Teaching and research laboratories measure how strongly liquid samples absorb light, mostly in plastic microplates and sometimes in a single cuvette. Many own one instrument for each and have bench room for neither. They need one absorbance microplate reader with a cuvette port that a computer runs and a student can load without training.

Users pick any wavelength from the ultraviolet, for DNA and protein, to the near infrared, where water absorbs at 977 nm. Some tests run for hours warm, with the plate shaken and its lid on. Samples get spilled, and surfaces are wiped with 70% ethanol. A spilled cuvette must not wet the electronics. Ultraviolet light must never reach a user, whatever is open. The reader stands on a bench under a shelf, and one person carries it.

| Need | Target or limit |
|---|---|
| Volume | 1,000 a year |
| Factory cost | 2,400 euros at most |
| Plates | ANSI/SLAS, 127.76 x 85.48 mm; 17.85 mm high with lid; 96 wells at 9 mm or 384 at 4.5 mm |
| Cuvette | 12.5 x 12.5 x 45 mm, beam 15 mm above its base |
| Wavelength | 220 to 980 nm, in steps of 0.5 nm or finer |
| Bandwidth | 2.5 nm at most |
| Absorbance | up to 3 OD |
| Time for 96 wells, one wavelength | 15 s at most |
| Plate temperature | up to 40 °C in a 20 °C room |
| Size, closed, without cords | 340 wide, 470 deep, 225 mm high |
| Mass | 13 kg at most |
| Hand pressing on the outer edge of the plate's holder, where it is loaded | 20 N without lasting harm |
| Supply | 100 to 240 V, IEC C14 inlet, 250 W at most |

# The design

**Eight beams, one source of colour**

Fifteen seconds for 96 wells rules out a single beam: 96 stops leave 0.16 s each. Eight beams at 9 mm read a column at once, so twelve stops have 1.25 s each. Twelve beams along the long side would need only eight stops, but half as many fibres, lenses and diodes again. With 1.25 s a stop already in hand, cost decides against them.

White light through the wells would need a spectrometer behind each one. I put one monochromator before the plate and share its light through a quartz fibre bundle with nine legs: eight for the plate, one for the cuvette.

For 384 wells, sixteen beams would double the optics. Instead the read head shifts 2.25 mm to either side on a short rail, moved by an eccentric with 2.25 mm of throw.

**Optics above, plate below**

The warm chamber is 252 mm wide over its flanges and the monochromator 122 mm over its lid. Side by side they make 374 mm, over the 340 allowed. So the chamber's bent hood, whose top lies 127 mm above the bench, is also the deck for the optics. The monochromator with lid and screw heads ends at 195 mm, under a cover whose inside is at 201.5 mm. The power supply hangs outside the chamber's left wall, with the wall's foam lining between its heat and the plate.

Chassis, hood and cover are aluminium sheet, 2 mm and 1.5 mm thick, and weigh about 3.0 kg. Steel of the same gauges would weigh 8.7 kg and, with an estimated 6 kg for everything else, break the 13 kg limit.

**Getting the plate in, out and under the beams**

The plate travels short side first, so that columns pass the row of beams. The drawer runs 154 mm out from its closed position and 126 mm further in. The last column of a 384-well plate needs 124.3 mm.

The read head is a milled aluminium fork around the plate, with its spine on the left and its mouth open to the right. The carrier can therefore be held only by its right edge. A miniature profile rail, size 15, carries it through a slider; a second rail on the left would run into the fork and its post. With 20 N on the carrier's nose, the two side strips of the nest see 20 x 109 / 200 = 11 MPa, or 22 MPa if one takes it all.

A GT2 belt drives the slider. One turn of a 20-tooth pulley gives 40 mm, and the motor's 0.26 N m gives 0.26 / 0.00637 = 41 N. A screw drive would need a nut and a spindle over 280 mm of travel, and would shake a plate less briskly. Two aluminium blocks are the end stops; the front one also holds the idler.

The carrier's nose pushes the sprung door down, so the door needs no motor. In the last 4 mm outward, the chassis holds back a lug on the sprung acetal pusher, and the nest is free. Going in, the pusher's 45-degree face meets the plate's corner and seats the plate on two walls.

**Two nanometres from a small box**

With a grating of 1200 lines/mm, a focal length of 125 mm and a slit of 0.3 mm, the band is 833 nm x 0.3 / 125 = 2.0 nm. A 600-line grating would need 250 mm of focal length for the same band. Lamp, lens tube and housing would then take 431 mm in a row, and the chassis has 382 mm between its walls.

The grating sits on a 55 mm sine arm, pushed by a linear stepper. Wavelength is 1626 nm x travel / 55, so 980 nm lies at 33.1 mm and one step of 0.005 mm is 0.15 nm. A motor of 200 steps a turn directly on the grating would jump 51 nm a step near zero. A return spring keeps the arm's pin on a hardened anvil and takes up the play.

The housing is a gravity die casting in A356. From solid it would start as a 3.7 kg billet and end below 1 kg. For casting it has 4.5 mm side walls and 1 degree of draft; rim, base, front face, seats and bores are machined. A wheel of seven filters in the front bay blocks the grating's other orders.

**Dark and warm**

Three 25 W foil heaters, one above the plate and two below, sit on perforated air boxes, each with its own 75 °C cut-out. The chamber has 0.29 m² of wall, most of it lined with 5 mm foam. At an estimated 4.5 W/m²K it loses 1.3 W/K, or 26 W at 40 °C. The upper heater runs warmer, so that plate lids do not fog.

The same foam is black and closes the gaps against room light. Each of the plate's eight beams is partly split off to a reference diode, so that the flashes need not be equal. Reed switches at door, lid and cover cut the lamp's power when any of these is open. With the first two alone, it could flash with cover and hatch unscrewed. The cover's magnet lies under its right return, 6.5 mm below the middle of the switch on the chassis floor. I estimate its field there at 8.3 mT. With the cover 15 mm back, the two are 16.3 mm apart and 8.3 x (6.5 / 16.3)³ = 0.5 mT is left, while the switch takes about 1.9 mT to close. Once closed it opens only at a lower field, which its maker must state and which has to lie above 0.5 mT. The hatch's rear nuts are bared only after 298 mm.

**The cuvette and its spills**

The cuvette stands in a milled holder, sprung against one wall, under a moulded well. A chimney round the opening and a skirt under the lid form a light trap. Liquid outside the chimney runs through a slot in the well's floor to the holder's pocket, and from there through a hose into a 35 mm Petri dish on the bench, which is to ship in the box but isn't in the model yet. The dish is 10 mm high and the hose ends 13 mm up, so the dish slides in and out from the right. It holds about 8 ml, and a full cuvette 4.4 ml.

**How the pieces are made**

Bezel, door, lid and well are injection moulded in PC-ABS: they have the ribs, bosses and hinges, and 1,000 sets a year carry four tools. Large shells and brackets are laser cut and bent. Carrier, fork, slider and post are milled, because light or motion depends on their seats. Foam is cut with steel-rule dies, which asks for webs of 3 mm or more. Lamp, optics, fibres, rails, motors, sensors, heaters, supply and the switched inlet are bought.

**Building it from the floor up**

1. Nuts, feet, linings and the lower air boxes go into the chassis.
2. Bed, rail and slider are doweled to the floor, then the end blocks and carrier follow.
3. The fork on its post is slid over the carrier from the left and doweled.
4. The motor goes in, slid forward to loop the belt on, then back to tension it.
5. The monochromator is aligned on the bench and joins lamp, cuvette holder and upper air box on the hood, which closes the chamber.
6. Supply, hatch, fibres, well, lid, board and inlet follow, then the bezel with its door. The cover's reed switch is glued to the chassis floor, and the cover slides on from behind.

**Check against the brief**

| Target | Verdict |
|---|---|
| Volume | Met: the moulds, casting and sheet work suit 1,000 a year |
| Cost | Not costed; served by one monochromator, eight beams, the casting and a door without a motor. A priced parts list with labour and tools must be set against the 2,400 euros before release |
| Plates | Met: a lidded plate clears the port by 1.8 mm and the fork by 2.1 mm; both well pitches are reached |
| Cuvette | Met: beam 15 mm above the pocket's floor |
| Wavelength | Travel and step met (36 mm available, 0.15 nm); light at 220 nm to be tested |
| Bandwidth | 2.0 nm by geometry; to be tested with the mirror's errors |
| 3 OD | To be tested |
| 15 s | To be tested |
| 40 °C | To be tested; 75 W fitted for an estimated 26 W |
| Size | Met: 305 x 419 x 203 mm over key and rocker |
| Mass | To be weighed; estimated at 9 kg |
| 20 N on the carrier | To be tested: at most 22 MPa of bending in the nest's strips, but the load also twists slider, rail and the 2 mm floor, all on one side |
| Supply | Met: the 150 W unit takes 100 to 240 V and draws about 170 W at an assumed 88% efficiency |
| Ultraviolet light | To be tested: door, lid and cover each have a switch that cuts the lamp, and the cover hides the hatch. Before release, the cover's switch must be shown to cut the lamp within the first 15 mm that the cover slides back |
| Spills at the cuvette | To be tested; gutter, gasket and drain lead them past the boards |
| Under a shelf | Open: the raised lid reaches 279 mm above the bench, so the buyer must be asked for the shelf's height |
| Wiping with 70% ethanol | Not shown: PC-ABS under stress can crack in it, so the mouldings need a test under load, and paint and label a wiping test |
| Hours of warm shaking | Not shown: stroke and rate have to be set, then run with a lidded plate at 40 °C |

Weak spots that stay open:
- The open lid is estimated to yield at 23 N on its free end, and a careless knock can reach 30 N. Its pins, lugs and tail must be strengthened until the estimate lies above that.
- The port's foam seal is squeezed from 3 to 2 mm, but only under a narrow rim, so its light-tightness needs a test.
- The flush door gives a fingertip no hold, so it is hard to open by hand without power. Its upper edge needs a notch.
- The dish for spills stands loose: if it is missing or full, they reach the bench. A holder under the floor and a line in the manual on emptying it are still to come.

design.py (build123d, millimetres) builds the pieces and their assembly, and ends with product, the parts list, where each made piece names the folder of its shop programs. Its other words: bodies: what moves as one, the first standing still; joins: how the copies of a body hold; joints: a tree, each at 0 in the pose drawn; after: joints that move first; holds_by: the pair that keeps a setting, or hand, or load; lifts_off: kept on by its weight, or free to be pulled out; stops: copies that meet at the end of a range; loops: pins that close a linkage; couples: gears, screws, belts and cables; followers: pushed along until they touch; springs: their two ends; cables: drawn only; order: each copy with the way it comes from, and how far; show: about six seconds of the product at work; comes_out: pulls right out; along: threaded on before the wire is fixed; bends: pressed aside as the other moves; in_place: wound, tied or threaded where it sits; carries: the load of its use; yearly: how many are made in a year; spec: the ratings, loads, sizes and flows of such a product; aside: pushed off its place meanwhile. Part 1 of 4:

FILE: design.py
"""Absorbance microplate reader with cuvette port. The front face lies on y = 0."""
from math import cos, pi, radians, sin, sqrt, tan

from build123d import *


def span(size, middle=0):
    return middle - size / 2, middle + size / 2


# Case
WIDTH, DEPTH, HEIGHT = 305, 414, 203
SEAM, TOP_R, LOW_R, SIDE_R = 26, 6, 16, 24
SHEET, THIN, BEND_R, FIT = 2, 1.5, 2, 0.3
WALL, RIB, ROOT_R, DRAFT = 2.5, 1.5, 0.6, 1
FOOT_H = 20
BOTTOM, FLOOR, FRONT, BACK = FOOT_H - THIN, FOOT_H + SHEET, SEAM + SHEET, DEPTH - 4
FLOOR_X, RETURN_X = 136, 125  # edges of the floor and of the cover's returns
COVER_REED = 133.4, 320  # beside the hood's flange; its magnet lies under the cover's return
CHAMBER_X, FLANGE_X, DECK = 109, 126, 127
LABEL_W, LABEL_H, LABEL_T, LABEL_R, LABEL_Z = 236, 23, 0.3, 1.7, 176.5
KEY_X, KEY_D, KEY_HOLE, KEY_PAD, KEY_SEAT, KEY_TRAVEL = 102, 13, 14, 18, 1.3, 0.4
M3, M4, M5 = 3.4, 4.5, 5.5  # clearance holes
M3_DEEP, M4_DEEP = 8, 11  # blind threads
PRESS = 0.03  # interference of dowels
DOWEL_D, DOWEL_L, DOWEL_SLIP, DOWEL_OUT = 3, 8, 3.02, 2
CLINCH = {3: (4.2, 6.3, 1.5), 5: (6.4, 8.7, 2)}  # shank, body, height
INDEX_D, INDEX_L, INDEX_GAP = 5, 25, 0.8  # inductive sensors M5 x 0.5

# Door and port
DOOR_W, DOOR_H, DOOR_T, DOOR_Z = 184, 36, 8, 67.5
RECESS_X, RECESS_Z, RECESS_Y = 92.6, (47.7, 86), 14
PORT_X, PORT_Z, PORT_W, PORT_H, PORT_R, COLLAR = -26.5, 71, 124.6, 24, 3, 1.5  # passes an SBS plate with its lid, 17.85 high
RING_W, RING_H, RING_Y, RUNNER_X, DIVIDER_X, KNUCKLE_X = 121, 20.8, 11, 48, 38, (79, 81.5)
HINGE_Y, HINGE_Z, PIN_D, PIN_BORE, DOOR_OPEN = 5.5, 54.5, 2, 2.1, 92
PIN_X, PIN_STOP, TOE_X, SEAT_X, SEAT_H, SLOT_H = (77.5, 97.5), (75.8, 77.3), (97.7, 99.7), 102, 6.4, 2.3
DOOR_REED, DOOR_MAGNET, REED, MAGNET = (60, WALL, 91), (60, WALL, 81.2), (14, 4), (6, 2)
COIL_X, COIL_R, COIL_WIRE, COIL_PITCH, COIL_WOUND = 82.5, 2, 0.5, 0.55, 10.75
FIXED_LEG, FIXED_TILT, DOOR_LEG, DOOR_TILT, HOOK, HOOK_R, HOOK_D = 14, 15, 10, 15, 2.5, 1, 0.8
HOOK_AT = (HINGE_Y + COIL_R * cos(radians(DOOR_TILT)) - DOOR_LEG * sin(radians(DOOR_TILT)),
           HINGE_Z + COIL_R * sin(radians(DOOR_TILT)) + DOOR_LEG * cos(radians(DOOR_TILT)))
SEAL_T, SEAL_W, SEAL_GAP, LEG_HOLE = 3, 6, 2, (1.6, 4.5)

# Cuvette port
LID_W, LID_Y, LID_R, LID_GAP = 70, (3, 100), 14, 0.6
PIVOT_Y, PIVOT_Z, LID_OPEN = 84, 198.5, 95
WELL_X, WELL_Y, WELL_STOP, WELL_BOSS, WELL_TOP = 38, (28.5, 103.5), 84.6, 4, HEIGHT - THIN - FIT
CHIMNEY_X, CHIMNEY_Y, CHIMNEY_TOP, TRAP_GAP, GUTTER_Y = 29.7, (34.6, 77), 199.8, 0.6, (78, 82)
LID_MAGNET, LID_REED_Z = (33.5, 44, HEIGHT - WALL), 195
CUVETTE, CUVETTE_H, CUVETTE_Y = 12.5, 45, 55  # standard 10 mm cuvette
POCKET, POCKET_DEEP, CUVETTE_BEAM = 12.8, 30, 15  # cuvette holder, beam 15 above its floor
HOLDER_X, HOLDER_Y, HOLDER_H, HOLDER_LENS = 28, (-14, 32), 46, {-1: 8.4, 1: 11.5}
POCKET_CORNERS, POCKET_LEAD, BEAM_D, HOLDER_SCREW = [(x, y) for x in span(POCKET - 2) for y in span(POCKET - 2)], 1, 3, 25
CELL_Z, WELL_Z, WELL_MOUTH = HOLDER_H - POCKET_DEEP + CUVETTE_BEAM, DECK + HOLDER_H + SEAL_GAP, 9
DRAIN_Y, DRAIN_Z, DRAIN_BORES, HOSE_D, HOSE_X = POCKET_CORNERS[-1][1], 8, [(9, 36), (10, 10)], 8, 120.5  # M10 x 1 port
CELL_BOARD, CELL_SCREWS, CELL_JACK = ((-13, 29), span(24)), [(-9, 0), (9, 0)], (25, 0)
LEAF_T, LEAF_W, LEAF_R, LEAF_SCREW, LEAF_ROOM = 0.3, 6, 1.2, 16, (10, 12, 15)
LEAF_PATH = [(19.5, LEAF_T / 2), (10.5, LEAF_T / 2), (5.5, -10.5), (7.9, -14)]  # free; the cuvette bends it by 0.55

# Carrier, about the middle of the nest's rear wall
TRAY_W, TRAY_T, TRAY_Y, TRAY_R = 118, 10, (-136, 97), 8
NEST_Y, TRAY_Z, OUT, IN = 150, 61, 154, 126
NEST_W, NEST_L, LEDGE, LEAD_IN, RELIEF_D = 86.2, 128.4, 2, 1.2, 5  # ANSI/SLAS 1 nest
NEST_CORNERS = [(s * (NEST_W / 2 - 0.8), y) for s in (-1, 1) for y in (-0.8, 0.8 - NEST_L)]
PLATE_L, PLATE_W, PLATE_H, PITCH = 127.76, 85.48, 14.35, 9  # ANSI/SLAS 1, 2 and 4
WINDOW_W, WINDOW_L, WINDOW_R, NOTCH_W, NOTCH_L, CORNER_R = 77, 121, 6, 40, 3, 2.5
FINGER_W, FINGER_Y, FINGER_R, FINGER_LEAD, STEP_Y, STEP = 107, (-105, -27), 5, 2.5, -12, 0.4
AIR_Y, AIR_D = 8, 6
CHANNELS = [(k - 3.5) * PITCH for k in range(8)]
PUSHER_X, PUSHER_W, PUSHER_T, PUSHER_BACK, LUG_X, LUG_Y = -44, 11.6, 4, 4, -65, (28, 34)
PUSHER_COIL_D, PUSHER_WIRE, PUSHER_SEAT, KEEPER_X, KEEPER_Y, KEEPER_T = 3.8, 0.4, 58, -36, (2, 66), 3
KEEPER_SCREWS = [(-54.5, 9), (-54.5, 58)]
KEEPER_SEAT = (-TRAY_W, KEEPER_X + FIT), (KEEPER_Y[0] - FIT, KEEPER_Y[1] + FIT)
GROOVE_X, GROOVE_DEEP = span(PUSHER_W + 0.4, PUSHER_X), KEEPER_T + PUSHER_T + FIT
GROOVES = [(GROOVE_X, (-10, 41)), ((-TRAY_W, GROOVE_X[1]), (LUG_Y[0] - 2, 41)), (span(5.2, PUSHER_X), (30, PUSHER_SEAT)), (span(10, PUSHER_X), (PUSHER_SEAT - 5.2, PUSHER_SEAT))]

# Drawer drive
SLIDER_Y, SLIDER_L, SLIDER_X, SLIDER_LOW, SLIDER_TOP, SHOULDER, TRAY_EDGE = 225, 44, (22.5, 87), 47, 57.5, 3, PORT_X + TRAY_W / 2
EAR_X, EAR_Z, CLAMP_X, FLAG_X, CLAMP_L = (80, 96.5), (SLIDER_TOP, 67), 84, 102, 24
BED_X, BED_TOP, SEAT, BLOCK_T, BLOCK_TOP = (41, 81), FLOOR + 12, 1, 16, 69
BLOCK_Y = SLIDER_Y - (SLIDER_L + BLOCK_T) / 2 - OUT, SLIDER_Y + (SLIDER_L + BLOCK_T) / 2 + IN
BED_Y, GUIDE_Y = (BLOCK_Y[0] - BLOCK_T / 2, BLOCK_Y[1] + BLOCK_T / 2), sum(BLOCK_Y) / 2
GUIDE_X, GUIDE_L, GUIDE_W, GUIDE_T, GUIDE_H, GUIDE_SINK, GUIDE_PITCH, CARRIAGE_L, CARRIAGE_W = 53, 323, 15, 10, 16, 4.5, 40, 42.1, 32  # miniature rail 15
GUIDE_SEAT, GUIDE_TOP = ((GUIDE_X - GUIDE_W / 2 - 1, GUIDE_X + GUIDE_W / 2), span(GUIDE_L + 9, GUIDE_Y)), BED_TOP - SEAT + GUIDE_H
LOCK_X, LOCK_TRAVEL = 75, 9  # the transport screw is run up into the slider for shipping; its nut keeps it captive
BELT_X, BELT_Z, BELT_W, BELT_T, PULLEY_R, IDLER_Y, IDLER_SPACER, MOTOR_Y = 91.5, 60.5, 6, 1.4, 5.35, 39, 5, 384
BELT_PITCH, TOOTH_W, TOOTH_DEEP, TOOTH_X, BELT_SEAT = 2, 1.2, 0.6, 87.6, 66.25  # GT2
TEETH = [BELT_PITCH * k for k in range(-10, 11)]
BRACKET_X, BRACKET_Y, BRACKET_TOP, BRACKET_FOOT, SENSOR_Y, SENSOR_PLUG, SLACK = 108, (336, 406), 94, 88, 355, 5, (-5, 2)
MOTOR_WAY = (346.5, DEPTH), (0, 84)  # cut out of the hood's side
NEMA, NEMA_L, NEMA_PITCH, NEMA_PILOT, SHAFT_D = 42.3, 34, 31, 22, 5  # NEMA 17
SMALL_D, SMALL_L, SMALL_EARS, SMALL_PILOT, SMALL_SHAFT, EAR_T = 28, 32, 19, 16, 20, 1.5

# Read head, about the middle of its row of channels, level with the fork's underside
READ_X, READ_Y, FORK_Z = PORT_X + (NEST_W - PLATE_W) / 2, NEST_Y + AIR_Y, 34  # over the middle of the seated plate
FORK_X, FORK_T, FORK_H, SPINE, THROAT, FOOT_X, LOWER_FACE = (-78.5, 44.5), 16, 75.5, 9, (23.8, 49), -45.5, 12
LENS_D, LENS_T, LENS_R, BORE_D, FERRULE_NOSE, FERRULE_TAIL, FIBRE_D = 6.8, 3, 5.7, 6.9, 6, 4.5, 3
LOWER_SEAT, UPPER_SEAT = 22.85, 60.5  # the beam is under 2 across in the well and 5 at the lower lens, which gathers all of it
SPLIT_Z, SPLIT, SPLIT_L, BOARD_SCREW, FERRULE_SCREW = 55, 6, 69, 40, FORK_H - FERRULE_NOSE / 2
PANE_L, PANE_T, BOND = 74, 1, 0.1  # window and splitter lie on a film of silicone, which takes up the fork's expansion
THROAT_R, SPLIT_SEAT, SPLIT_R, REBATE = 4.5, (span(SPLIT_L + 5), span(SPLIT + 0.5, SPLIT_Z)), 2.5, 2.5
LOWER_BORES, UPPER_BORES = [(BORE_D, LOWER_SEAT), (6.3, THROAT[0])], [(BORE_D, FORK_H - UPPER_SEAT), (5, FORK_H - SPLIT_Z), (2, FORK_H - THROAT[1])]
CROSS_X, RAIL_Z, CAM_Z, CAM_D, CAM_L, THROW = -54, 12, 66, 14, 12, 2.25
CAM_SLOT, CAM_SCREW = (span(CAM_D + 0.05, CROSS_X), (CAM_Z - THROW - CAM_D / 2 - 1, FORK_H + 20)), 4
RAIL_L, RAIL_W, RAIL_H, RAIL_PITCH, CROSS_W, POST_T, POST_H = 51, 9, 10, 20, 20, 10, 90  # miniature rail 9
FORK_RELIEF, CROSS_SEAT = ((FOOT_X, 60), (-9, LOWER_FACE)), ((-90, -36.5), (-9, RAIL_Z + CROSS_W / 2))
CROSS_FLAG, CROSS_INDEX = (-74 + THROW, 56), (-74 - CROSS_X, FORK_Z + 56 - FLOOR)  # in line at one end of the shift
POST_GAP, POST_RAIL, POST_CAM = ((-14, RAIL_L), (36, 63)), FORK_Z + RAIL_Z - FLOOR, FORK_Z + CAM_Z - FLOOR
POST_HOLES = [(s * x, z) for x, z in ((RAIL_PITCH, POST_RAIL), (SMALL_EARS, POST_CAM)) for s in (-1, 1)]
POST_SEAT = span(2 * RAIL_L), (POST_RAIL - RAIL_W / 2, POST_RAIL + RAIL_W / 2 + 1)
PCB, SPACER_T, DETECTOR_W, DETECTOR_Y, DETECTOR_JACK = 1.6, 2, 88, (-5, 28), (-40, 18)

# Monochromator, about the foot of its slit wall
MONO_X, MONO_Y, MONO_H, MONO_WALL = (-65.5, 44.5), (-32, 140), 64, 4.5
MONO_AT, BEAM, SLIT_X, SLIT_Y, FOCUS, BAY_Y = (54, 265, DECK), 34, 28, -2.5, 125, (-24, -6)
MONO_BOSSES = [(x, y) for x in (-66, 45) for y in (0, 128)]
MIRROR_W, MIRROR_H, MIRROR_T, MIRROR_RIB = 76, 24, 6, 25
GRATING_Y, GRATING, GRATING_T, ARM_Z, ARM_T, ARM, TAIL = 20, 20, 6, 9.5, 8.8, 55, 15
ARM_X, ARM_Y, ARM_R, ANVIL_THREAD = (-ARM - 4.5, TAIL + 4.5), (-11, 7), 6, 4.8
BEARING_BORE, BEARING_D, BEARING_T, RACE_D, SHIM_T, WASHER_T, PIVOT_L = 5, 9, 3, 7, 0.5, 0.8, 10  # MR95
ARM_BORE, PIVOT_SEAT = BEARING_D - 0.01, ARM_Z - SHIM_T - WASHER_T
SPRING_POST, SPRING_Z, ANVIL_X, ANVIL_Z, ANVIL_D, ANVIL_L, SINE_PIN = 45, 22, -49, 29, 16, 8, 4
ARM_COIL_D, ARM_COIL_L, ARM_WIRE, POST_DEEP = 5, SPRING_POST - 3, 0.5, 11
SINE_TRAVEL, TILT = (-2, 36), (-2.5, 41.5)  # zero order, the datum, lies at 0 and 1000 nm at 33.8
WHEEL_R, WHEEL_D, WHEEL_T, WHEEL_Y, HUB_D, HUB_L, FILTERS, FILTER_D, FILTER_SEAT = 23, 57, 4, -14, 14, 9, 7, 8, 1.5
FILTER_BORE, FILTER_CLEAR = FILTER_D + 0.1, 6
TUBE_D, SPIGOT_D, SPIGOT_L, TUBE_L, SOURCE_D, SOURCE_SEAT = 17, 16, 7, 36, 12.7, 8.5
SPIGOT_FIT, TUBE_BORES = SPIGOT_D - 0.04, [(SOURCE_D + 0.1, SPIGOT_L + SOURCE_SEAT), (10, SPIGOT_L + TUBE_L - 2), (4, SPIGOT_L + TUBE_L)]  # lens, light path, aperture
SLIT_D, SLIT_T, SLIT, SLIT_KEYS, BUNDLE_D, SLEEVE_D = 9.5, 0.1, (0.3, 3), 6.5, 6, 14
WHEEL_INDEX, GRATING_INDEX = (SLIT_X - 2 * WHEEL_R, BEAM), (GRATING_Y - SINE_PIN / 2 - ANVIL_L, ANVIL_Z)  # at the first filter, and at zero order
MONO_BORES = [(SLIT_X, BEAM, SPIGOT_D, BAY_Y[0]), (SLIT_X - WHEEL_R, BEAM, SMALL_PILOT, BAY_Y[0]), (SLIT_X, BEAM, SLIT_D + 0.1, SLIT_Y),
              (SLIT_X, BEAM, 4, 0), (-SLIT_X, BEAM, BUNDLE_D, 0), (ANVIL_X, ANVIL_Z, SLEEVE_D + 0.2, 0)]  # x, z, diameter, end
LAMP, LAMP_EARS = (35, 98, 44), [(-22, -9), (8, -102.5)]

# Heating, power and control
BOX_W, BOX_L, BOX_H, BOX_FLANGE, BOX_Y, FOIL_T, VENT_R, GUARD_Y, GUARD_Z = 92, 96, 29, 14, (81, 248), 0.3, 21, 12, 16
LINING, LINING_R, LINING_HOLE, LOOM_D = 5, 2, 6, 10  # the boxes stand on spacers as high as the lining is thick
LINED_Y = FRONT + LINING, BACK - LINING
PROBE_AT, PROBE_L = (PORT_X - VENT_R * cos(pi / 4), BOX_Y[0] + VENT_R * sin(pi / 4)), 44  # through a vent of the top box, to just over the plate
HATCH_Y, HATCH_Z, HATCH_LAP = (52, 316), (36, 111), (16, 8)
FAN, FAN_T, FAN_FLANGE, FAN_PITCH, FAN_X, FAN_Z = 60, 15, 4, 50, -82, 169
SUPPLY, SUPPLY_Y, SUPPLY_Z, SUPPLY_EARS = (159, 97, 30), 255, 76.5, 12
INLET_X, INLET_Z, INLET_CUT = -131, 90, (27.5, 47.5)  # IEC C14
SWITCH_Y, SWITCH_Z, ROCK, ROCKER_HEEL, TRUNNION_D, TRUNNION_L = 14, 2, 9, (8.2, 3), 1.2, 15  # the rocker tips by ROCK to either side
STEM_D, STEM_Z, PLUNGER_D, PLUNGER_L, PLUNGER_TRAVEL, SNAP_COIL_D, SNAP_WIRE = 5, (-9.5, 0.5), 3, 5, (-0.3, 0.9), 2.8, 0.35
CREST, CREST_R, CREST_SLOPE = 11.5, 0.5, 20  # its flanks meet CREST behind the rocker's pivot
PLUNGER_REACH = (CREST * cos(radians(CREST_SLOPE)) - PLUNGER_D / 2) / cos(radians(ROCK + CREST_SLOPE))  # from that pivot to the centre of the nose
SNAP_COIL_Z = PLUNGER_L - PLUNGER_REACH, STEM_Z[1]
EARTH_STUDS = [(-143, 45), (-131, 45)]  # on bare metal, one for the inlet and one for the supply
BOARD, BOARD_AT, USB_X = (100, 160), (-69, 329, DECK + 6), 28
GROMMET_D, GROMMET_AT, GLAND, GLAND_R, GLAND_T, CLIP_Z = 25, (-88, 231), (92, 11), 3, 3, 3.5
FIBRE_SLOT = 80, 10
JACKS = {"sample": (-39, -74), "reference": (-21, -74), "cuvette": (-6, -74), "key": (4, -74), "lid": (12, -74), "door": (20, -74), "lamp": (29, -74), "box fan": (38, -74),
         "grating index": (-42, -63), "thermistor 1": (-21, -63), "thermistor 2": (-13, -63), "thermistor 3": (-5, -63), "probe": (3, -63),
         "home": (13, -63), "cross index": (23, -63), "wheel index": (33, -63), "heater 1": (-43, -53), "heater 2": (-35, -53), "heater 3": (-27, -53),
         "cross": (44, -36), "grating": (44, -12), "wheel": (44, 12), "drawer": (44, 36), "supply": (-42, 36), "fan": (-10, 48), "cover": (44, 48)}

# Places of the screws
FEET = [(x, y) for x in (-104, 104) for y in (75, 325)]
COVER_SCREWS = [(x, y) for x in (-131, 131) for y in (60, 380)]
HOOD_SCREWS = [(x, y) for x in (-120, 120) for y in (45, 340)]
BEZEL_SCREWS = [(x, z) for x in (-124, 124) for z in (42, 150)]
BOX_NUTS = [(s * (BOX_W / 2 + 8.5), y) for s, y in ((-1, -36), (-1, 36), (1, -15))]
BOX_SCREWS, ROOF_SCREWS = [(PORT_X + x, middle + y) for middle in BOX_Y for x, y in BOX_NUTS], [(PORT_X + x, BOX_Y[0] - y) for x, y in BOX_NUTS]
BLOCK_FEET = BED_X[0] + 7, BED_X[1] - 7
BLOCK_SCREWS = [(x, y) for y in BLOCK_Y for x in BLOCK_FEET]
BED_SCREWS, BED_DOWELS = ([(BLOCK_FEET[1], y) for y in span(apart, GUIDE_Y)] for apart in (120, 280))
GUIDE_SCREWS = [(k - 3.5) * GUIDE_PITCH for k in range(8)]
SLIDER_SCREWS = [(x, y) for x in span(25) for y in span(20)]
CARRIER_SCREWS, CLAMP_SCREWS = [(TRAY_EDGE - 5, y) for y in span(30)], (-7, 7)
TRAY_SCREWS = [(x - PORT_X, SLIDER_Y - NEST_Y + y) for x, y in CARRIER_SCREWS]
BRACKET_SCREWS = [(95, 355), (95, 397)]
POST_AT = (READ_X + CROSS_X, READ_Y + FORK_T / 2 - REBATE + RAIL_H - SEAT, FLOOR)
POST_FEET, POST_PINS = ([(x, POST_T / 2) for x in span(apart)] for apart in (26, 42))
POST_SCREWS, POST_DOWELS = ([(POST_AT[0] + x, POST_AT[1] + y) for x, y in places] for places in (POST_FEET, POST_PINS))
CARRIAGE_SCREWS = [(x, z) for x in (-5, 5) for z in (-7.5, 7.5)]
MOTOR_SCREWS = [(MOTOR_Y + a * NEMA_PITCH / 2, BELT_Z + b * NEMA_PITCH / 2) for a in (-1, 1) for b in (-1, 1)]
SENSOR_Z = EAR_Z[1] + THIN / 2
SENSOR_SCREWS = [(SENSOR_Y, SENSOR_Z + dz) for dz in (-9.5, 9.5)]
HOLDER_FEET, WELL_SCREWS = [(-18, -6), (18, 24)], [(-16, 10), (16, 10)]
SUPPLY_HOLES = [(x, y) for x in (-58.5, 58.5) for y in (-38.5, 38.5)]
SUPPLY_STUDS = [(x, y) for x in span(SUPPLY[0] + SUPPLY_EARS) for y in span(80)]
HATCH_STUDS = [(y, z) for y in (HATCH_Y[0] - HATCH_LAP[0] / 2, HATCH_Y[1] + HATCH_LAP[0] / 2) for z in span(60, sum(HATCH_Z) / 2)]
STUDS = [*[(-CHAMBER_X, SUPPLY_Y + y, SUPPLY_Z + z) for y, z in SUPPLY_STUDS], *[(CHAMBER_X, y, z) for y, z in HATCH_STUDS]]
DECK_SCREWS = [*ROOF_SCREWS, *[(x, CUVETTE_Y + y) for x, y in HOLDER_FEET], *[(MONO_AT[0] + x, MONO_AT[1] + y) for x, y in MONO_BOSSES]]
BOARD_HOLES = [(x, y) for x in (-31, 45) for y in (-63, 70)]
FAN_HOLES = [(a * FAN_PITCH / 2, b * FAN_PITCH / 2) for a, b in ((1, 1), (-1, -1), (1, -1), (-1, 1))]
LAMP_AT = (MONO_AT[0] + SLIT_X, MONO_AT[1] + MONO_Y[0] - TUBE_L, DECK + BEAM - LAMP[2] / 2)
SMALL_SEATS = [(x, z + s * SMALL_EARS) for x, z in ((SLIT_X - WHEEL_R, BEAM), (ANVIL_X, ANVIL_Z)) for s in (-1, 1)]
BUNDLE_SCREW = 9
FLANGE_SCREWS = [*SMALL_SEATS, (-SLIT_X, BEAM + BUNDLE_SCREW)]

# Middle lines of the bent pieces
CHASSIS_PATH = [(FRONT - SHEET / 2, HEIGHT), (FRONT - SHEET / 2, FLOOR - SHEET / 2), (BACK + SHEET / 2, FLOOR - SHEET / 2), (BACK + SHEET / 2, HEIGHT)]
both_sides = lambda half: [(-x, z) for x, z in half] + half[::-1]
COVER_PATH = both_sides([(RETURN_X, BOTTOM + THIN / 2), ((WIDTH - THIN) / 2, BOTTOM + THIN / 2), ((WIDTH - THIN) / 2, HEIGHT - THIN / 2)])
COVER_RADII = [r - THIN for r in (LOW_R, TOP_R, TOP_R, LOW_R)]
HOOD_PATH = both_sides([(FLANGE_X, FLOOR + SHEET / 2), (CHAMBER_X + SHEET / 2, FLOOR + SHEET / 2), (CHAMBER_X + SHEET / 2, DECK - SHEET / 2)])
BOX_PATH = both_sides([(BOX_W / 2 + BOX_FLANGE, THIN / 2), ((BOX_W - THIN) / 2, THIN / 2), ((BOX_W - THIN) / 2, BOX_H - THIN / 2)])
BRACKET_PATH = [(BRACKET_FOOT, FLOOR + SHEET / 2), (BRACKET_X - SHEET / 2, FLOOR + SHEET / 2), (BRACKET_X - SHEET / 2, BRACKET_TOP)]

RIGHT, LEFT, REAR, FORE, UP, DOWN = (1, 0, 0), (-1, 0, 0), (0, 1, 0), (0, -1, 0), (0, 0, 1), (0, 0, -1)
CUT, LOW = Mode.SUBTRACT, (Align.CENTER, Align.CENTER, Align.MIN)


def aim(place, way):
    """A place whose z axis points the given way."""
    return Plane(place, z_dir=way).location


def upright(y):
    """The plane across the product at y; it looks to the front."""
    return Plane.XZ.offset(-y)


def block(x, y, z, mode=Mode.ADD):
    """A box between limits."""
    with Locations((sum(x) / 2, sum(y) / 2, sum(z) / 2)):
        Box(*(abs(b - a) for a, b in (x, y, z)), mode=mode)


def bore(places, way, d, depth, mode=CUT):
    """Round holes, or pegs, that start at places and run the given way."""
    with Locations(*[aim(p, way) for p in places]):
        Cylinder(d / 2, depth, align=LOW, mode=mode)


def pad(plane, u, v, radius, depth, taper=0, mode=Mode.ADD):
    """A rounded rectangle between limits on a plane, extruded; it narrows by taper, to either side of the plane."""
    with BuildPart(mode=Mode.PRIVATE) as prism:
        with BuildSketch() as shape:
            Rectangle(abs(u[1] - u[0]), abs(v[1] - v[0]))
            if radius:
                fillet(shape.vertices(), radius)
        extrude(amount=abs(depth), taper=taper)
    add(plane * Pos(sum(u) / 2, sum(v) / 2) * Rot(180 * (depth < 0), 0, 0) * prism.part, mode=mode)


def strip(plane, path, radii, thickness):
    """The section of a bent sheet from its middle line and inner radii."""
    with BuildSketch() as section:
        with BuildLine():
            FilletPolyline(*path, radius=[r + thickness / 2 for r in radii])
        trace(line_width=thickness)
    return plane * section.sketch


# ---- Case

def make_chassis(drilled=True):
    with BuildPart() as chassis:
        extrude(strip(Plane.YZ, CHASSIS_PATH, [BEND_R] * 2, SHEET), amount=WIDTH / 2, both=True)
        with BuildSketch(Plane.XZ) as walls:
            with Locations((0, FOOT_H)):
                Rectangle(WIDTH - 2 * (THIN + FIT), HEIGHT - THIN - FIT - FOOT_H, align=(Align.CENTER, Align.MIN))
            fillet(walls.vertices().group_by(Axis.Y)[-1], TOP_R - THIN)
            fillet(walls.vertices().group_by(Axis.Y)[0], LOW_R - THIN)
            with Locations((-FLOOR_X - 10, FOOT_H), (FLOOR_X + 10, FOOT_H)):
                Rectangle(20, 6 * SHEET, mode=CUT)  # bend reliefs
        extrude(amount=-DEPTH, mode=Mode.INTERSECT)
        pad(upright(FRONT), span(PORT_W, PORT_X), span(PORT_H, PORT_Z), PORT_R, SHEET, mode=CUT)
        block(span(2 * WELL_X), (SEAM, FRONT), (HEIGHT - 4, HEIGHT), CUT)
        bore([(x, SEAM, z) for x, z in BEZEL_SCREWS], REAR, M3, SHEET)
        bore([(KEY_X, SEAM, LABEL_Z)], REAR, GROMMET_D, SHEET)
        for places, d in ((FEET, CLINCH[5][0]), (COVER_SCREWS, CLINCH[3][0]), (HOOD_SCREWS + BOX_SCREWS, M3), ([(HOSE_X, CUVETTE_Y + DRAIN_Y)], HOSE_D + 0.5),
                          ([*BLOCK_SCREWS, *BED_SCREWS, *POST_SCREWS, (LOCK_X, SLIDER_Y)], M4)):
            bore([(x, y, FLOOR) for x, y in places], DOWN, d, SHEET)
        if drilled:
            bore([(x, y, FLOOR) for x, y in BED_DOWELS + POST_DOWELS], DOWN, DOWEL_SLIP, SHEET)
        with BuildSketch(Plane.XY.offset(FOOT_H)):
            with Locations(*[(x, y + sum(SLACK) / 2) for x, y in BRACKET_SCREWS]):
                SlotCenterToCenter(SLACK[1] - SLACK[0], M3, rotation=90)  # for fitting and tensioning the belt
        extrude(amount=SHEET, mode=CUT)
        with BuildSketch(upright(BACK)):  # rear panel
            with Locations((INLET_X, INLET_Z)):
                RectangleRounded(*INLET_CUT, 1)
            with Locations(*EARTH_STUDS):
                Circle(2)
            with Locations((BOARD_AT[0] + USB_X, BOARD_AT[2] + PCB + 5.5)):
                RectangleRounded(14, 13, 1)  # USB B
            with Locations((FAN_X, FAN_Z)):
                with Locations(*FAN_HOLES[:2]):
                    Circle(M4 / 2)
                for k in range(-3, 4):
                    with Locations((0, 7 * k)):
                        SlotOverall(56 - 2.5 * k * k, 4)
            with Locations((-INLET_X, 115)):
                with GridLocations(0, 9, 1, 16):
                    SlotOverall(24, 4)
        extrude(amount=-SHEET, mode=CUT)
    return chassis.part


def make_cover():
    with BuildPart() as cover:
        extrude(strip(upright(DEPTH), COVER_PATH, COVER_RADII, THIN), amount=DEPTH - SEAM - FIT, dir=FORE)
        pad(Plane.XY.offset(HEIGHT), span(LID_W + 2 * LID_GAP), (0, LID_Y[1] + LID_GAP), LID_R + LID_GAP, -THIN, mode=CUT)
        bore([(x, y, BOTTOM) for x, y in COVER_SCREWS], UP, M3, THIN)
    return cover.part


def bezel_body(inset):
    with BuildPart() as body:
        pad(upright(SEAM), span(WIDTH - 2 * inset), (BOTTOM + inset, HEIGHT - inset), 0, SEAM - inset, DRAFT)
        fillet(body.faces().sort_by(Axis.Y)[0].edges().sort_by(SortBy.LENGTH)[:2], SIDE_R - inset)
        for end, radius in ((-1, TOP_R), (0, LOW_R)):
            fillet([e for e in body.faces().sort_by(Axis.Z)[end].edges() if e.center().Y < SEAM - 0.5], radius - inset)
    return body.part


def bezel_room(inset):
    with BuildPart() as room:
        add(bezel_body(inset))
        pad(upright(0), span(LID_W + 2 * (LID_GAP + inset) + 0.5), (HEIGHT - WALL - 0.8 - inset, HEIGHT + 9), 0, -SEAM, DRAFT, CUT)
    return room.part


def make_bezel():
    port_x, port_z = span(PORT_W, PORT_X), span(PORT_H, PORT_Z)
    collar_x, collar_z = span(PORT_W + 2 * COLLAR, PORT_X), span(PORT_H + 2 * COLLAR, PORT_Z)
    with BuildPart() as bezel:
        add(bezel_body(0))
        add(bezel_room(WALL), mode=CUT)
        pad(upright(0), span(LID_W + 2 * LID_GAP + 0.5), (HEIGHT - WALL - 0.8, HEIGHT + 9), 0, -SEAM, DRAFT, CUT)  # channel under the lid
        pad(upright(WALL), span(2 * (RECESS_X + WALL)), (RECESS_Z[0] + 1, RECESS_Z[1] + WALL), 2, -RECESS_Y, DRAFT)
        pad(upright(WALL), span(2 * SEAT_X), span(SEAT_H, HINGE_Z), 0, -RECESS_Y, DRAFT)  # seats of the hinge pins
        pad(upright(0), span(2 * RECESS_X), RECESS_Z, 2, -RECESS_Y, DRAFT, CUT)
        pad(upright(RECESS_Y), collar_x, collar_z, PORT_R + COLLAR, RECESS_Y - DOOR_T, DRAFT)
        pad(upright(RECESS_Y + WALL), collar_x, collar_z, PORT_R + COLLAR, RECESS_Y + WALL + SEAL_GAP - SEAM, DRAFT)
        pad(upright(DOOR_T), port_x, port_z, PORT_R, DOOR_T - SEAM, DRAFT, CUT)
        pad(upright(0), span(LABEL_W + 2 * FIT), span(LABEL_H + 2 * FIT, LABEL_Z), 2, -LABEL_T, mode=CUT)
        bore([(KEY_X, 0, LABEL_Z)], REAR, KEY_PAD + 2 * FIT, KEY_SEAT)
        bore([(KEY_X, 0, LABEL_Z)], REAR, 6, WALL)  # for the key's lead
        with Locations(*[aim((x, WALL, z), REAR) for x, z in BEZEL_SCREWS]):  # bosses for inserts
            Cone(4.2, 3.8, SEAM - WALL, align=LOW)
            Cone(1.7, 2, SEAM - WALL - 6, align=LOW, mode=CUT)
        bore([(x, SEAM, z) for x, z in BEZEL_SCREWS], FORE, 4, 6)
        for s in (-1, 1):  # slots for pin and keeper, open to the rear
            for ends, floor in (((DOOR_W / 2, SEAT_X + 1), HINGE_Y - PIN_BORE / 2), ((TOE_X[0] - 0.2, TOE_X[1] + 0.2), WALL)):
                pad(upright(RECESS_Y + WALL), [s * x for x in ends], span(SLOT_H, HINGE_Z), 0, RECESS_Y + WALL - floor, DRAFT / 2, CUT)
        bore([(COIL_X, RECESS_Y, HINGE_Z + LEG_HOLE[1])], REAR, LEG_HOLE[0], WALL)  # for the spring's leg
    return bezel.part


def make_hinge_keeper():  # holds a door pin in its slot, and bears on the chassis
    nose, toe = HINGE_Y + PIN_BORE / 2, WALL + FIT
    with BuildPart() as keeper:
        with BuildSketch():
            Polygon((RECESS_X, nose), (TOE_X[0], nose), (TOE_X[0], toe), (TOE_X[1], toe), (TOE_X[1], SEAM), (RECESS_X, SEAM), align=None)
        extrude(amount=SHEET)
    return keeper.part


def coil_path():
    """Middle line of the door spring about the hinge, from the tip of its fixed leg."""
    back, up = Vector(0, cos(radians(FIXED_TILT)), sin(radians(FIXED_TILT))), Vector(0, -sin(radians(DOOR_TILT)), cos(radians(DOOR_TILT)))
    with BuildLine() as wire:
        coil = Plane((0, 0, 0), Vector(RIGHT).cross(back), RIGHT) * Helix(COIL_PITCH, COIL_WOUND * COIL_PITCH, COIL_R, mode=Mode.PRIVATE)
        start, end, knee = coil @ 0, coil @ 1, coil @ 1 + up * DOOR_LEG
        Line(start + back * FIXED_LEG, start + back * 2)
        Spline(start + back * 2, start, tangents=(-back, coil % 0))
        add(coil)
        Spline(end, end + up * 2, tangents=(coil % 1, up))
        FilletPolyline(end + up * 2, knee, knee + Vector(RIGHT) * HOOK, radius=HOOK_R)
    return wire.wire()


def make_door_spring():
    path = coil_path()
    with BuildPart() as spring:
        with BuildSketch(Plane(path @ 0, z_dir=path % 0)):
            Circle(COIL_WIRE / 2)
        sweep(path=path)
    return spring.part


def make_door(drilled=True):
    inner, ring_z = span(DOOR_H - 2 * WALL, DOOR_Z), span(RING_H, PORT_Z)
    with BuildPart() as door:
        pad(upright(DOOR_T), span(DOOR_W), span(DOOR_H, DOOR_Z), 1.5, DOOR_T, DRAFT)
        fillet(door.faces().sort_by(Axis.Y)[0].edges(), 0.8)
        for x in ((WALL - DOOR_W / 2, DIVIDER_X - 0.7), (DIVIDER_X + 0.7, DOOR_W / 2 - WALL)):
            pad(upright(DOOR_T), x, inner, 1, DOOR_T - WALL, DRAFT, CUT)
        fillet(door.edges().filter_by_position(Axis.Y, WALL - 0.1, WALL + 0.1), ROOT_R)
        for s in (-1, 1):
            for ends in (KNUCKLE_X, PIN_STOP):
                pad(upright(WALL), [s * x for x in ends], (inner[0] - 1, HINGE_Z + 2.6), 0, WALL - DOOR_T, DRAFT)
        pad(upright(WALL), span(RING_W, PORT_X), ring_z, 2.5, WALL - RING_Y, DRAFT)  # light trap, which the carrier pushes
        pad(upright(RING_Y), span(RING_W - 2.4, PORT_X), span(RING_H - 2.4, PORT_Z), 1.3, RING_Y - WALL, DRAFT, CUT)
        fillet(door.edges(Select.LAST).group_by(Axis.Y)[0], ROOT_R)
        for k in range(4):  # zigzag ribs
            rib = upright(WALL).shift_origin((PORT_X + (k - 1.5) * (RING_W - 3) / 4, WALL, PORT_Z)).rotated((0, 32 * (-1) ** k, 0))
            pad(rib, span(35), span(1.2), 0, -3)
        for s in (-1, 1):  # runners, on which the carrier's nose slides across the trap
            pad(upright(WALL), span(1.3, PORT_X + s * RUNNER_X), span(RING_H - 1.2, PORT_Z), 0, WALL - RING_Y, DRAFT)
        if drilled:
            for s in (-1, 1):
                bore([(s * DOOR_W / 2, HINGE_Y, HINGE_Z)], (-s, 0, 0), PIN_BORE, DOOR_W / 2 - KNUCKLE_X[0])
            bore([(DOOR_W / 2, *HOOK_AT)], LEFT, HOOK_D, 3)  # for the spring's hook
    return door.part


def make_label():
    with BuildPart() as label:
        with BuildSketch():
            RectangleRounded(LABEL_W, LABEL_H, LABEL_R)
            with Locations((KEY_X, 0)):
                Circle(KEY_HOLE / 2, mode=CUT)
        extrude(amount=LABEL_T)
    return label.part


def make_port_seal():
    with BuildPart() as seal:
        with BuildSketch():
            RectangleRounded(PORT_W + 2 * SEAL_W, PORT_H + 2 * SEAL_W, PORT_R + SEAL_W)
            RectangleRounded(PORT_W - 2 * FIT, PORT_H - 2 * FIT, PORT_R, mode=CUT)
        extrude(amount=SEAL_T)
    return seal.part


def make_hood():  # roof of the chamber and deck of the optics
    with BuildPart() as hood:
        extrude(strip(upright(BACK - FIT), HOOD_PATH, [BEND_R] * 4, SHEET), amount=BACK - FRONT - 2 * FIT, dir=FORE)
        for y in ((FRONT, FRONT + 3), (BACK - 3, BACK)):
            block(span(WIDTH), y, (FLOOR, FLOOR + 6), CUT)
        block((CHAMBER_X, WIDTH), *MOTOR_WAY, CUT)
        pad(Plane.YZ.offset(CHAMBER_X), HATCH_Y, HATCH_Z, LINING_R, SHEET, mode=CUT)
        pad(Plane.XY.offset(FLOOR), (HOSE_X - HOSE_D / 2, WIDTH), span(HOSE_D + 2, CUVETTE_Y + DRAIN_Y), 4, SHEET, mode=CUT)
        bore([(x, y, FLOOR) for x, y in HOOD_SCREWS], UP, CLINCH[3][0], SHEET)
        bore([(-CHAMBER_X, SUPPLY_Y + y, SUPPLY_Z + z) for y, z in SUPPLY_HOLES], LEFT, 7, SHEET)  # room for the heads
        for place in STUDS:
            bore([place], (place[0], 0, 0), 3, SHEET)
        with BuildSketch(Plane.XY.offset(DECK)):
            with Locations(*DECK_SCREWS):
                Circle(M3 / 2)
            with Locations(*[(BOARD_AT[0] + x, BOARD_AT[1] + y) for x, y in BOARD_HOLES], *[(LAMP_AT[0] + x, LAMP_AT[1] + y) for x, y in LAMP_EARS]):
                Circle(CLINCH[3][0] / 2)
            with Locations(PROBE_AT):
                Circle(CLINCH[5][0] / 2)
            with Locations(GROMMET_AT):
                Circle(GROMMET_D / 2)
            with Locations((READ_X, READ_Y)):
                SlotOverall(*FIBRE_SLOT)
        extrude(amount=-SHEET, mode=CUT)
    return hood.part


def make_hatch():  # opens the chamber for wiping the read head, greasing the rail and changing the belt
    with BuildPart() as hatch:
        pad(Plane.XY, *[(low - lap, high + lap) for (low, high), lap in zip((HATCH_Y, HATCH_Z), HATCH_LAP)], LINING_R, SHEET)
        bore([(y, z, 0) for y, z in HATCH_STUDS], UP, M3, SHEET)
    return hatch.part


def make_supply_plate():
    with BuildPart() as plate:
        pad(Plane.XY, span(SUPPLY[0] + 2 * SUPPLY_EARS), span(SUPPLY[1]), LINING_R, SHEET)
        bore([(x, y, 0) for x, y in SUPPLY_HOLES + SUPPLY_STUDS], UP, M3, SHEET)
    return plate.part


# ---- Foam, which keeps the chamber warm and dark

def foam(x, y, windows=(), holes=(), thickness=LINING):
    """A sheet between limits, less windows between limits and holes of (x, y, diameter)."""
    with BuildPart() as piece:
        with BuildSketch() as sheet:
            for k, (u, v) in enumerate([(x, y), *windows]):
                with Locations((sum(u) / 2, sum(v) / 2)):
                    Rectangle(u[1] - u[0], v[1] - v[0], mode=CUT if k else Mode.ADD)
            fillet(sheet.vertices(), LINING_R)
        extrude(amount=thickness)
        for u, v, d in holes:
            bore([(u, v, 0)], UP, d, thickness)
    return piece.part


def make_floor_lining():
    post = (-WIDTH, POST_AT[0] + RAIL_L / 2 + 1), (POST_AT[1] - 1, POST_AT[1] + POST_T + 1)
    return foam((2 * LINING - CHAMBER_X, BED_X[0] - 1), LINED_Y, [post], [(x, y, LINING_HOLE) for x, y in BOX_SCREWS])


def make_roof_lining():  # closes round the leads under the bushing
    fibres = span(FIBRE_SLOT[0], READ_X), span(FIBRE_SLOT[1], READ_Y)
    return foam((LINING - CHAMBER_X, CHAMBER_X - BEND_R), LINED_Y, [fibres], [(*GROMMET_AT, LOOM_D), *[(x, y, LINING_HOLE) for x, y in (*DECK_SCREWS, PROBE_AT)]])


def make_side_lining():
    head = (READ_Y - FORK_T / 2 - 2, POST_AT[1] + POST_T + 2), (0, FLOOR + POST_H + 2)
    return foam(LINED_Y, (FLOOR + LINING, DECK - SHEET - BEND_R), [head])


def make_rear_lining(windows=()):  # a little larger than the inside of the hood, whose end it seals
    return foam(span(2 * (CHAMBER_X + FIT)), (FLOOR, DECK - SHEET + FIT), windows)


def make_front_lining():
    return make_rear_lining([(span(PORT_W + 14, PORT_X), span(PORT_H + 6, PORT_Z)), (span(18, BELT_X), span(22, BELT_Z))])


def make_hatch_lining():
    return foam(HATCH_Y, HATCH_Z)


def make_motor_seal():  # between bracket and hood
    return foam(BRACKET_Y, (FLOOR, BRACKET_TOP), [MOTOR_WAY], thickness=THIN)


def make_well_gasket():  # its window leads the gutter's water to the pocket's drain
    channel = span(2 * WELL_MOUTH), (-WELL_MOUTH, GUTTER_Y[1] - CUVETTE_Y + 1)
    return foam(span(2 * HOLDER_X - 8), HOLDER_Y, [channel], [(x, y, 7.5) for x, y in WELL_SCREWS], SEAL_T)


def make_fibre_gland():  # two of them close round the fibres
    with BuildPart() as gland:
        with BuildSketch():
            RectangleRounded(*GLAND, GLAND_R)
            with Locations(*[(x, -GLAND[1] / 2) for x in CHANNELS]):
                Circle(FIBRE_D / 2, mode=CUT)
        extrude(amount=GLAND_T)
    return gland.part


# ---- Heating

def make_air_box():
    with BuildPart() as box:
        extrude(strip(Plane.XZ, BOX_PATH, [THIN] * 4, THIN), amount=BOX_L / 2, both=True)
        bore([(x, y, 0) for x, y in BOX_NUTS], UP, CLINCH[3][0], THIN)
        bore([(-BOX_W / 2, s * GUARD_Y, GUARD_Z) for s in (-1, 1)], RIGHT, M3, THIN)  # for its own cut-out and thermistor
        with BuildSketch(Plane.XY.offset(BOX_H)):
            with Locations(*FAN_HOLES[:2]):
                Circle(M4 / 2)
            with PolarLocations(VENT_R, 12, start_angle=15):
                Circle(3.5)
        extrude(amount=-THIN, mode=CUT)
    return box.part


# ---- Cuvette port

def make_lid(drilled=True):
    under = Plane.XY.offset(HEIGHT - WALL)
    with BuildPart() as lid:
        with BuildSketch(under) as plate:
            with Locations((0, sum(LID_Y) / 2)):
                Rectangle(LID_W, LID_Y[1] - LID_Y[0])
            fillet(plate.vertices().group_by(Axis.Y)[-1], LID_R)
        extrude(amount=WALL)
        fillet(lid.edges().group_by(Axis.Z)[-1].sort_by(Axis.Y)[0], 2)
        for off, mode in ((TRAP_GAP + RIB, Mode.ADD), (TRAP_GAP, CUT)):  # light trap, which hangs round the well's chimney
            pad(under, span(2 * (CHIMNEY_X + off)), (CHIMNEY_Y[0] - off, CHIMNEY_Y[1] + off), 3 + off, -3, mode=mode)
        for s in (-1, 1):  # lugs, and the webs that tie them to the trap
            pad(under, (s * (CHIMNEY_X + TRAP_GAP), s * (CHIMNEY_X + TRAP_GAP + 2)), (CHIMNEY_Y[0] + 18, PIVOT_Y - 2), 0, -3)
            pad(under, (s * (LID_W / 2 - 0.2), s * (LID_W / 2 - 3.2)), (PIVOT_Y - 3.5, PIVOT_Y + 3), 0, -5, DRAFT)
        if drilled:
            bore([(-LID_W / 2, PIVOT_Y, PIVOT_Z)], RIGHT, PIN_BORE, LID_W)
    return lid.part


def make_well(drilled=True):
    rim, floor, deep = Plane.XY.offset(WELL_TOP), Plane.XY.offset(WELL_Z + WALL), CHIMNEY_TOP - WELL_Z - WALL
    with BuildPart() as well:
        pad(rim, span(2 * WELL_X), WELL_Y, 2 * WALL, WELL_Z - WELL_TOP, DRAFT)
        fillet(well.edges().group_by(Axis.Z)[0], 3.5)
        pad(rim, span(2 * (WELL_X - WALL)), (WELL_Y[0] + WALL, WELL_Y[1] - WALL), WALL, WELL_Z + WALL - WELL_TOP, DRAFT, CUT)
        fillet(well.edges(Select.LAST).group_by(Axis.Z)[0], 2 * ROOT_R)
        block(span(2 * (WELL_X - WALL) + 0.4), (0, WELL_Y[0] + 2 * WALL), (HEIGHT - WALL, HEIGHT), CUT)  # the lid rests here
        pad(floor, span(2 * CHIMNEY_X - 10), (WELL_STOP - 1.8, WELL_STOP + 0.1), 0, 7.5, DRAFT)  # and stops here
        pad(floor, span(2 * CHIMNEY_X), CHIMNEY_Y, 3, deep, DRAFT)  # light and spills that pass the lid stay in the gutter round this chimney
        pad(floor.offset(deep), span(2 * (CHIMNEY_X - RIB)), (CHIMNEY_Y[0] + RIB, CHIMNEY_Y[1] - RIB), RIB, -deep, DRAFT, CUT)
        for s in (-1, 1):  # seats of the pins
            pad(rim, (s * (WELL_X - 1), s * (WELL_X + WELL_BOSS)), span(6, PIVOT_Y), 0, -5.5, DRAFT)
        for y in ((CUVETTE_Y - WELL_MOUTH, CUVETTE_Y + LEAF_SCREW + 3.3), GUTTER_Y):
            pad(floor, span(2 * WELL_MOUTH), y, 1, -WALL, mode=CUT)
        bore([(x, CUVETTE_Y + y, WELL_Z) for x, y in WELL_SCREWS], DOWN, 7, SEAL_GAP, Mode.ADD)  # they limit the gasket's squeeze
        bore([(x, CUVETTE_Y + y, WELL_Z + WALL) for x, y in WELL_SCREWS], DOWN, M3, WALL + SEAL_GAP)
        if drilled:
            bore([(-WELL_X - WELL_BOSS, PIVOT_Y, PIVOT_Z)], RIGHT, PIN_D, 2 * (WELL_X + WELL_BOSS))
    return well.part


def make_cuvette_holder():
    top = Plane.XY.offset(HOLDER_H)
    with BuildPart() as holder:
        block(span(2 * HOLDER_X), HOLDER_Y, (0, HOLDER_H))
        pad(top, span(POCKET), span(POCKET), 0, -POCKET_DEEP, mode=CUT)
        pad(top, span(POCKET + 2 * POCKET_LEAD), span(POCKET + 2 * POCKET_LEAD), 0, -POCKET_LEAD, 45, CUT)  # lead-in
        with Locations(*[(x, y, HOLDER_H) for x, y in POCKET_CORNERS]):
            CounterSinkHole(RELIEF_D / 2, RELIEF_D / 2 + POCKET_LEAD, POCKET_DEEP, 90)
        pad(top, span(LEAF_ROOM[0]), (0, LEAF_ROOM[1]), CORNER_R, -LEAF_ROOM[2], mode=CUT)
        bore([(-HOLDER_X, 0, CELL_Z)], RIGHT, BEAM_D, 2 * HOLDER_X)
        for s, seat in HOLDER_LENS.items():
            bore([(s * seat, 0, CELL_Z)], (s, 0, 0), BORE_D, HOLDER_X)
        bore([(x, y, HOLDER_H) for x, y in POCKET_CORNERS if y > 0], DOWN, RELIEF_D, HOLDER_H - DRAIN_Z)  # the rear corners drain
        for d, depth in DRAIN_BORES:
            bore([(HOLDER_X, DRAIN_Y, DRAIN_Z)], LEFT, d, depth)
        bore([(HOLDER_X, y, CELL_Z) for y, _ in CELL_SCREWS], LEFT, 3, M3_DEEP)
        bore([(-HOLDER_SCREW, 0, HOLDER_H)], DOWN, 3, HOLDER_H - CELL_Z)
        bore([(x, y, HOLDER_H) for x, y in (*WELL_SCREWS, (0, LEAF_SCREW))], DOWN, 3, M3_DEEP)
        bore([(x, y, 0) for x, y in HOLDER_FEET], UP, 3, M3_DEEP)
    return holder.part


def make_cuvette_spring():
    with BuildPart() as leaf:
        extrude(strip(Plane.YZ, LEAF_PATH, [LEAF_R] * 2, LEAF_T), amount=LEAF_W / 2, both=True)
        bore([(0, LEAF_SCREW, 0)], UP, 3.2, LEAF_T)
    return leaf.part


def make_cuvette_board():
    with BuildPart() as board:
        pad(Plane.XY, *CELL_BOARD, 0, PCB)
        bore([(x, y, 0) for x, y in CELL_SCREWS], UP, 3.2, PCB)
    return board.part

# ---- Drawer

def make_carrier():
    top, under, deep = Plane.XY.offset(TRAY_T), Plane.XY, TRAY_T - LEDGE
    with BuildPart() as carrier:
        with BuildSketch() as plan:
            with Locations((0, sum(TRAY_Y) / 2)):
                Rectangle(TRAY_W, TRAY_Y[1] - TRAY_Y[0])
            fillet(plan.vertices().group_by(Axis.Y)[0], TRAY_R)
        extrude(amount=TRAY_T)
        with BuildSketch(top):
            with Locations((0, -NEST_L / 2)):
                Rectangle(NEST_W, NEST_L)
                RectangleRounded(NOTCH_W, NEST_L + 2 * NOTCH_L, CORNER_R)
            with Locations(*NEST_CORNERS):
                Circle(RELIEF_D / 2)
        extrude(amount=-deep, mode=CUT)
        for w, l, r in ((NEST_W, NEST_L, 0), (NOTCH_W, NEST_L + 2 * NOTCH_L, CORNER_R)):  # lead-in
            pad(top, span(w + 2 * LEAD_IN), span(l + 2 * LEAD_IN, -NEST_L / 2), r + LEAD_IN * (r > 0), -LEAD_IN, 45, CUT)
        with Locations(*[(x, y, TRAY_T - LEAD_IN) for x, y in NEST_CORNERS]):
            Cone(RELIEF_D / 2, RELIEF_D / 2 + LEAD_IN, LEAD_IN, align=LOW, mode=CUT)
        pad(top, span(FINGER_W), FINGER_Y, FINGER_R, -deep, mode=CUT)
        pad(top, span(FINGER_W + 2 * FINGER_LEAD), (FINGER_Y[0] - FINGER_LEAD, FINGER_Y[1] + FINGER_LEAD), FINGER_R + FINGER_LEAD, -FINGER_LEAD, 45, CUT)
        block(span(TRAY_W), (TRAY_Y[0], STEP_Y), (TRAY_T - STEP, TRAY_T), CUT)
        pad(under, span(WINDOW_W), span(WINDOW_L, -NEST_L / 2), WINDOW_R, LEDGE, mode=CUT)
        bore([(x, AIR_Y, 0) for x in CHANNELS], UP, AIR_D, TRAY_T)
        pad(under, *KEEPER_SEAT, CORNER_R, KEEPER_T, mode=CUT)  # underside
        for x, y in GROOVES:
            pad(under, x, y, CORNER_R, GROOVE_DEEP, mode=CUT)
        bore([(x, y, 0) for x, y in KEEPER_SCREWS], UP, M3, TRAY_T)
        bore([(x, y, 0) for x, y in TRAY_SCREWS], UP, M4, TRAY_T)
    return carrier.part


def make_pusher():
    left, right = span(PUSHER_W, PUSHER_X)
    slant = PLATE_W - NEST_W / 2 + PLATE_L - NEST_L - 3.2 * (2 - 2 ** 0.5)  # its face meets the plate's round corner at 45 degrees
    with BuildPart() as pusher:
        with BuildSketch():
            Polygon((left, -6), (-6 - slant, -6), (right, right + slant), (right, LUG_Y[1]), (LUG_X, LUG_Y[1]), (LUG_X, LUG_Y[0]), (left, LUG_Y[0]), align=None)
        extrude(amount=PUSHER_T)
    return pusher.part


def make_keeper():
    with BuildPart() as keeper:
        pad(Plane.XY, (-TRAY_W / 2, KEEPER_X), KEEPER_Y, CORNER_R, KEEPER_T)
        bore([(x, y, 0) for x, y in KEEPER_SCREWS], UP, 3, KEEPER_T)
    return keeper.part


def make_slider():
    y = span(SLIDER_L)
    with BuildPart() as slider:
        block(SLIDER_X, y, (SLIDER_LOW, SLIDER_TOP))
        block((SLIDER_X[0], GUIDE_X + CARRIAGE_W / 2), y, (SLIDER_LOW, GUIDE_TOP), CUT)  # seat and shoulder of the carriage
        block((SLIDER_X[0], TRAY_EDGE), y, (SLIDER_TOP, TRAY_Z))  # ledge and shoulder of the carrier
        block((TRAY_EDGE, TRAY_EDGE + SHOULDER), y, (SLIDER_TOP, TRAY_Z + SHOULDER))
        block(EAR_X, y, EAR_Z)
        block((TOOTH_X, EAR_X[1]), y, (BELT_SEAT, EAR_Z[1]), CUT)
        for v in TEETH:  # the belt's teeth lie in these
            pad(Plane.XY.offset(BELT_SEAT), (TOOTH_X + 0.2, FLAG_X), span(TOOTH_W, v), 0.5, -TOOTH_DEEP, mode=CUT)
        bore([(GUIDE_X + u, v, SLIDER_TOP) for u, v in SLIDER_SCREWS], DOWN, M3, SLIDER_TOP - GUIDE_TOP)
        bore([(u, v, TRAY_Z) for u, v in CARRIER_SCREWS], DOWN, 4, TRAY_Z - GUIDE_TOP)
        bore([(LOCK_X, 0, SLIDER_TOP)], DOWN, M4, SLIDER_TOP - SLIDER_LOW)
        bore([(CLAMP_X, v, EAR_Z[1]) for v in CLAMP_SCREWS], DOWN, 3, M3_DEEP)
    return slider.part


def make_belt_clamp():  # its wing trips the home sensor
    with BuildPart() as clamp:
        pad(Plane.XY, (EAR_X[0] - 1, FLAG_X), span(CLAMP_L), 1.5, THIN)
        bore([(CLAMP_X, y, 0) for y in CLAMP_SCREWS], UP, M3, THIN)
    return clamp.part


def make_guide_bed():
    with BuildPart() as bed:
        block(BED_X, BED_Y, (FLOOR, BED_TOP))
        pad(Plane.XY.offset(BED_TOP), *GUIDE_SEAT, THROAT_R, -SEAT, mode=CUT)  # the rail lies against its right edge
        for places, d in (([(GUIDE_X, GUIDE_Y + y) for y in GUIDE_SCREWS], 3), ([*BED_SCREWS, (LOCK_X, SLIDER_Y)], 4), (BLOCK_SCREWS, M4), (BED_DOWELS, DOWEL_D - PRESS)):
            bore([(x, y, FLOOR) for x, y in places], UP, d, BED_TOP - FLOOR)
    return bed.part
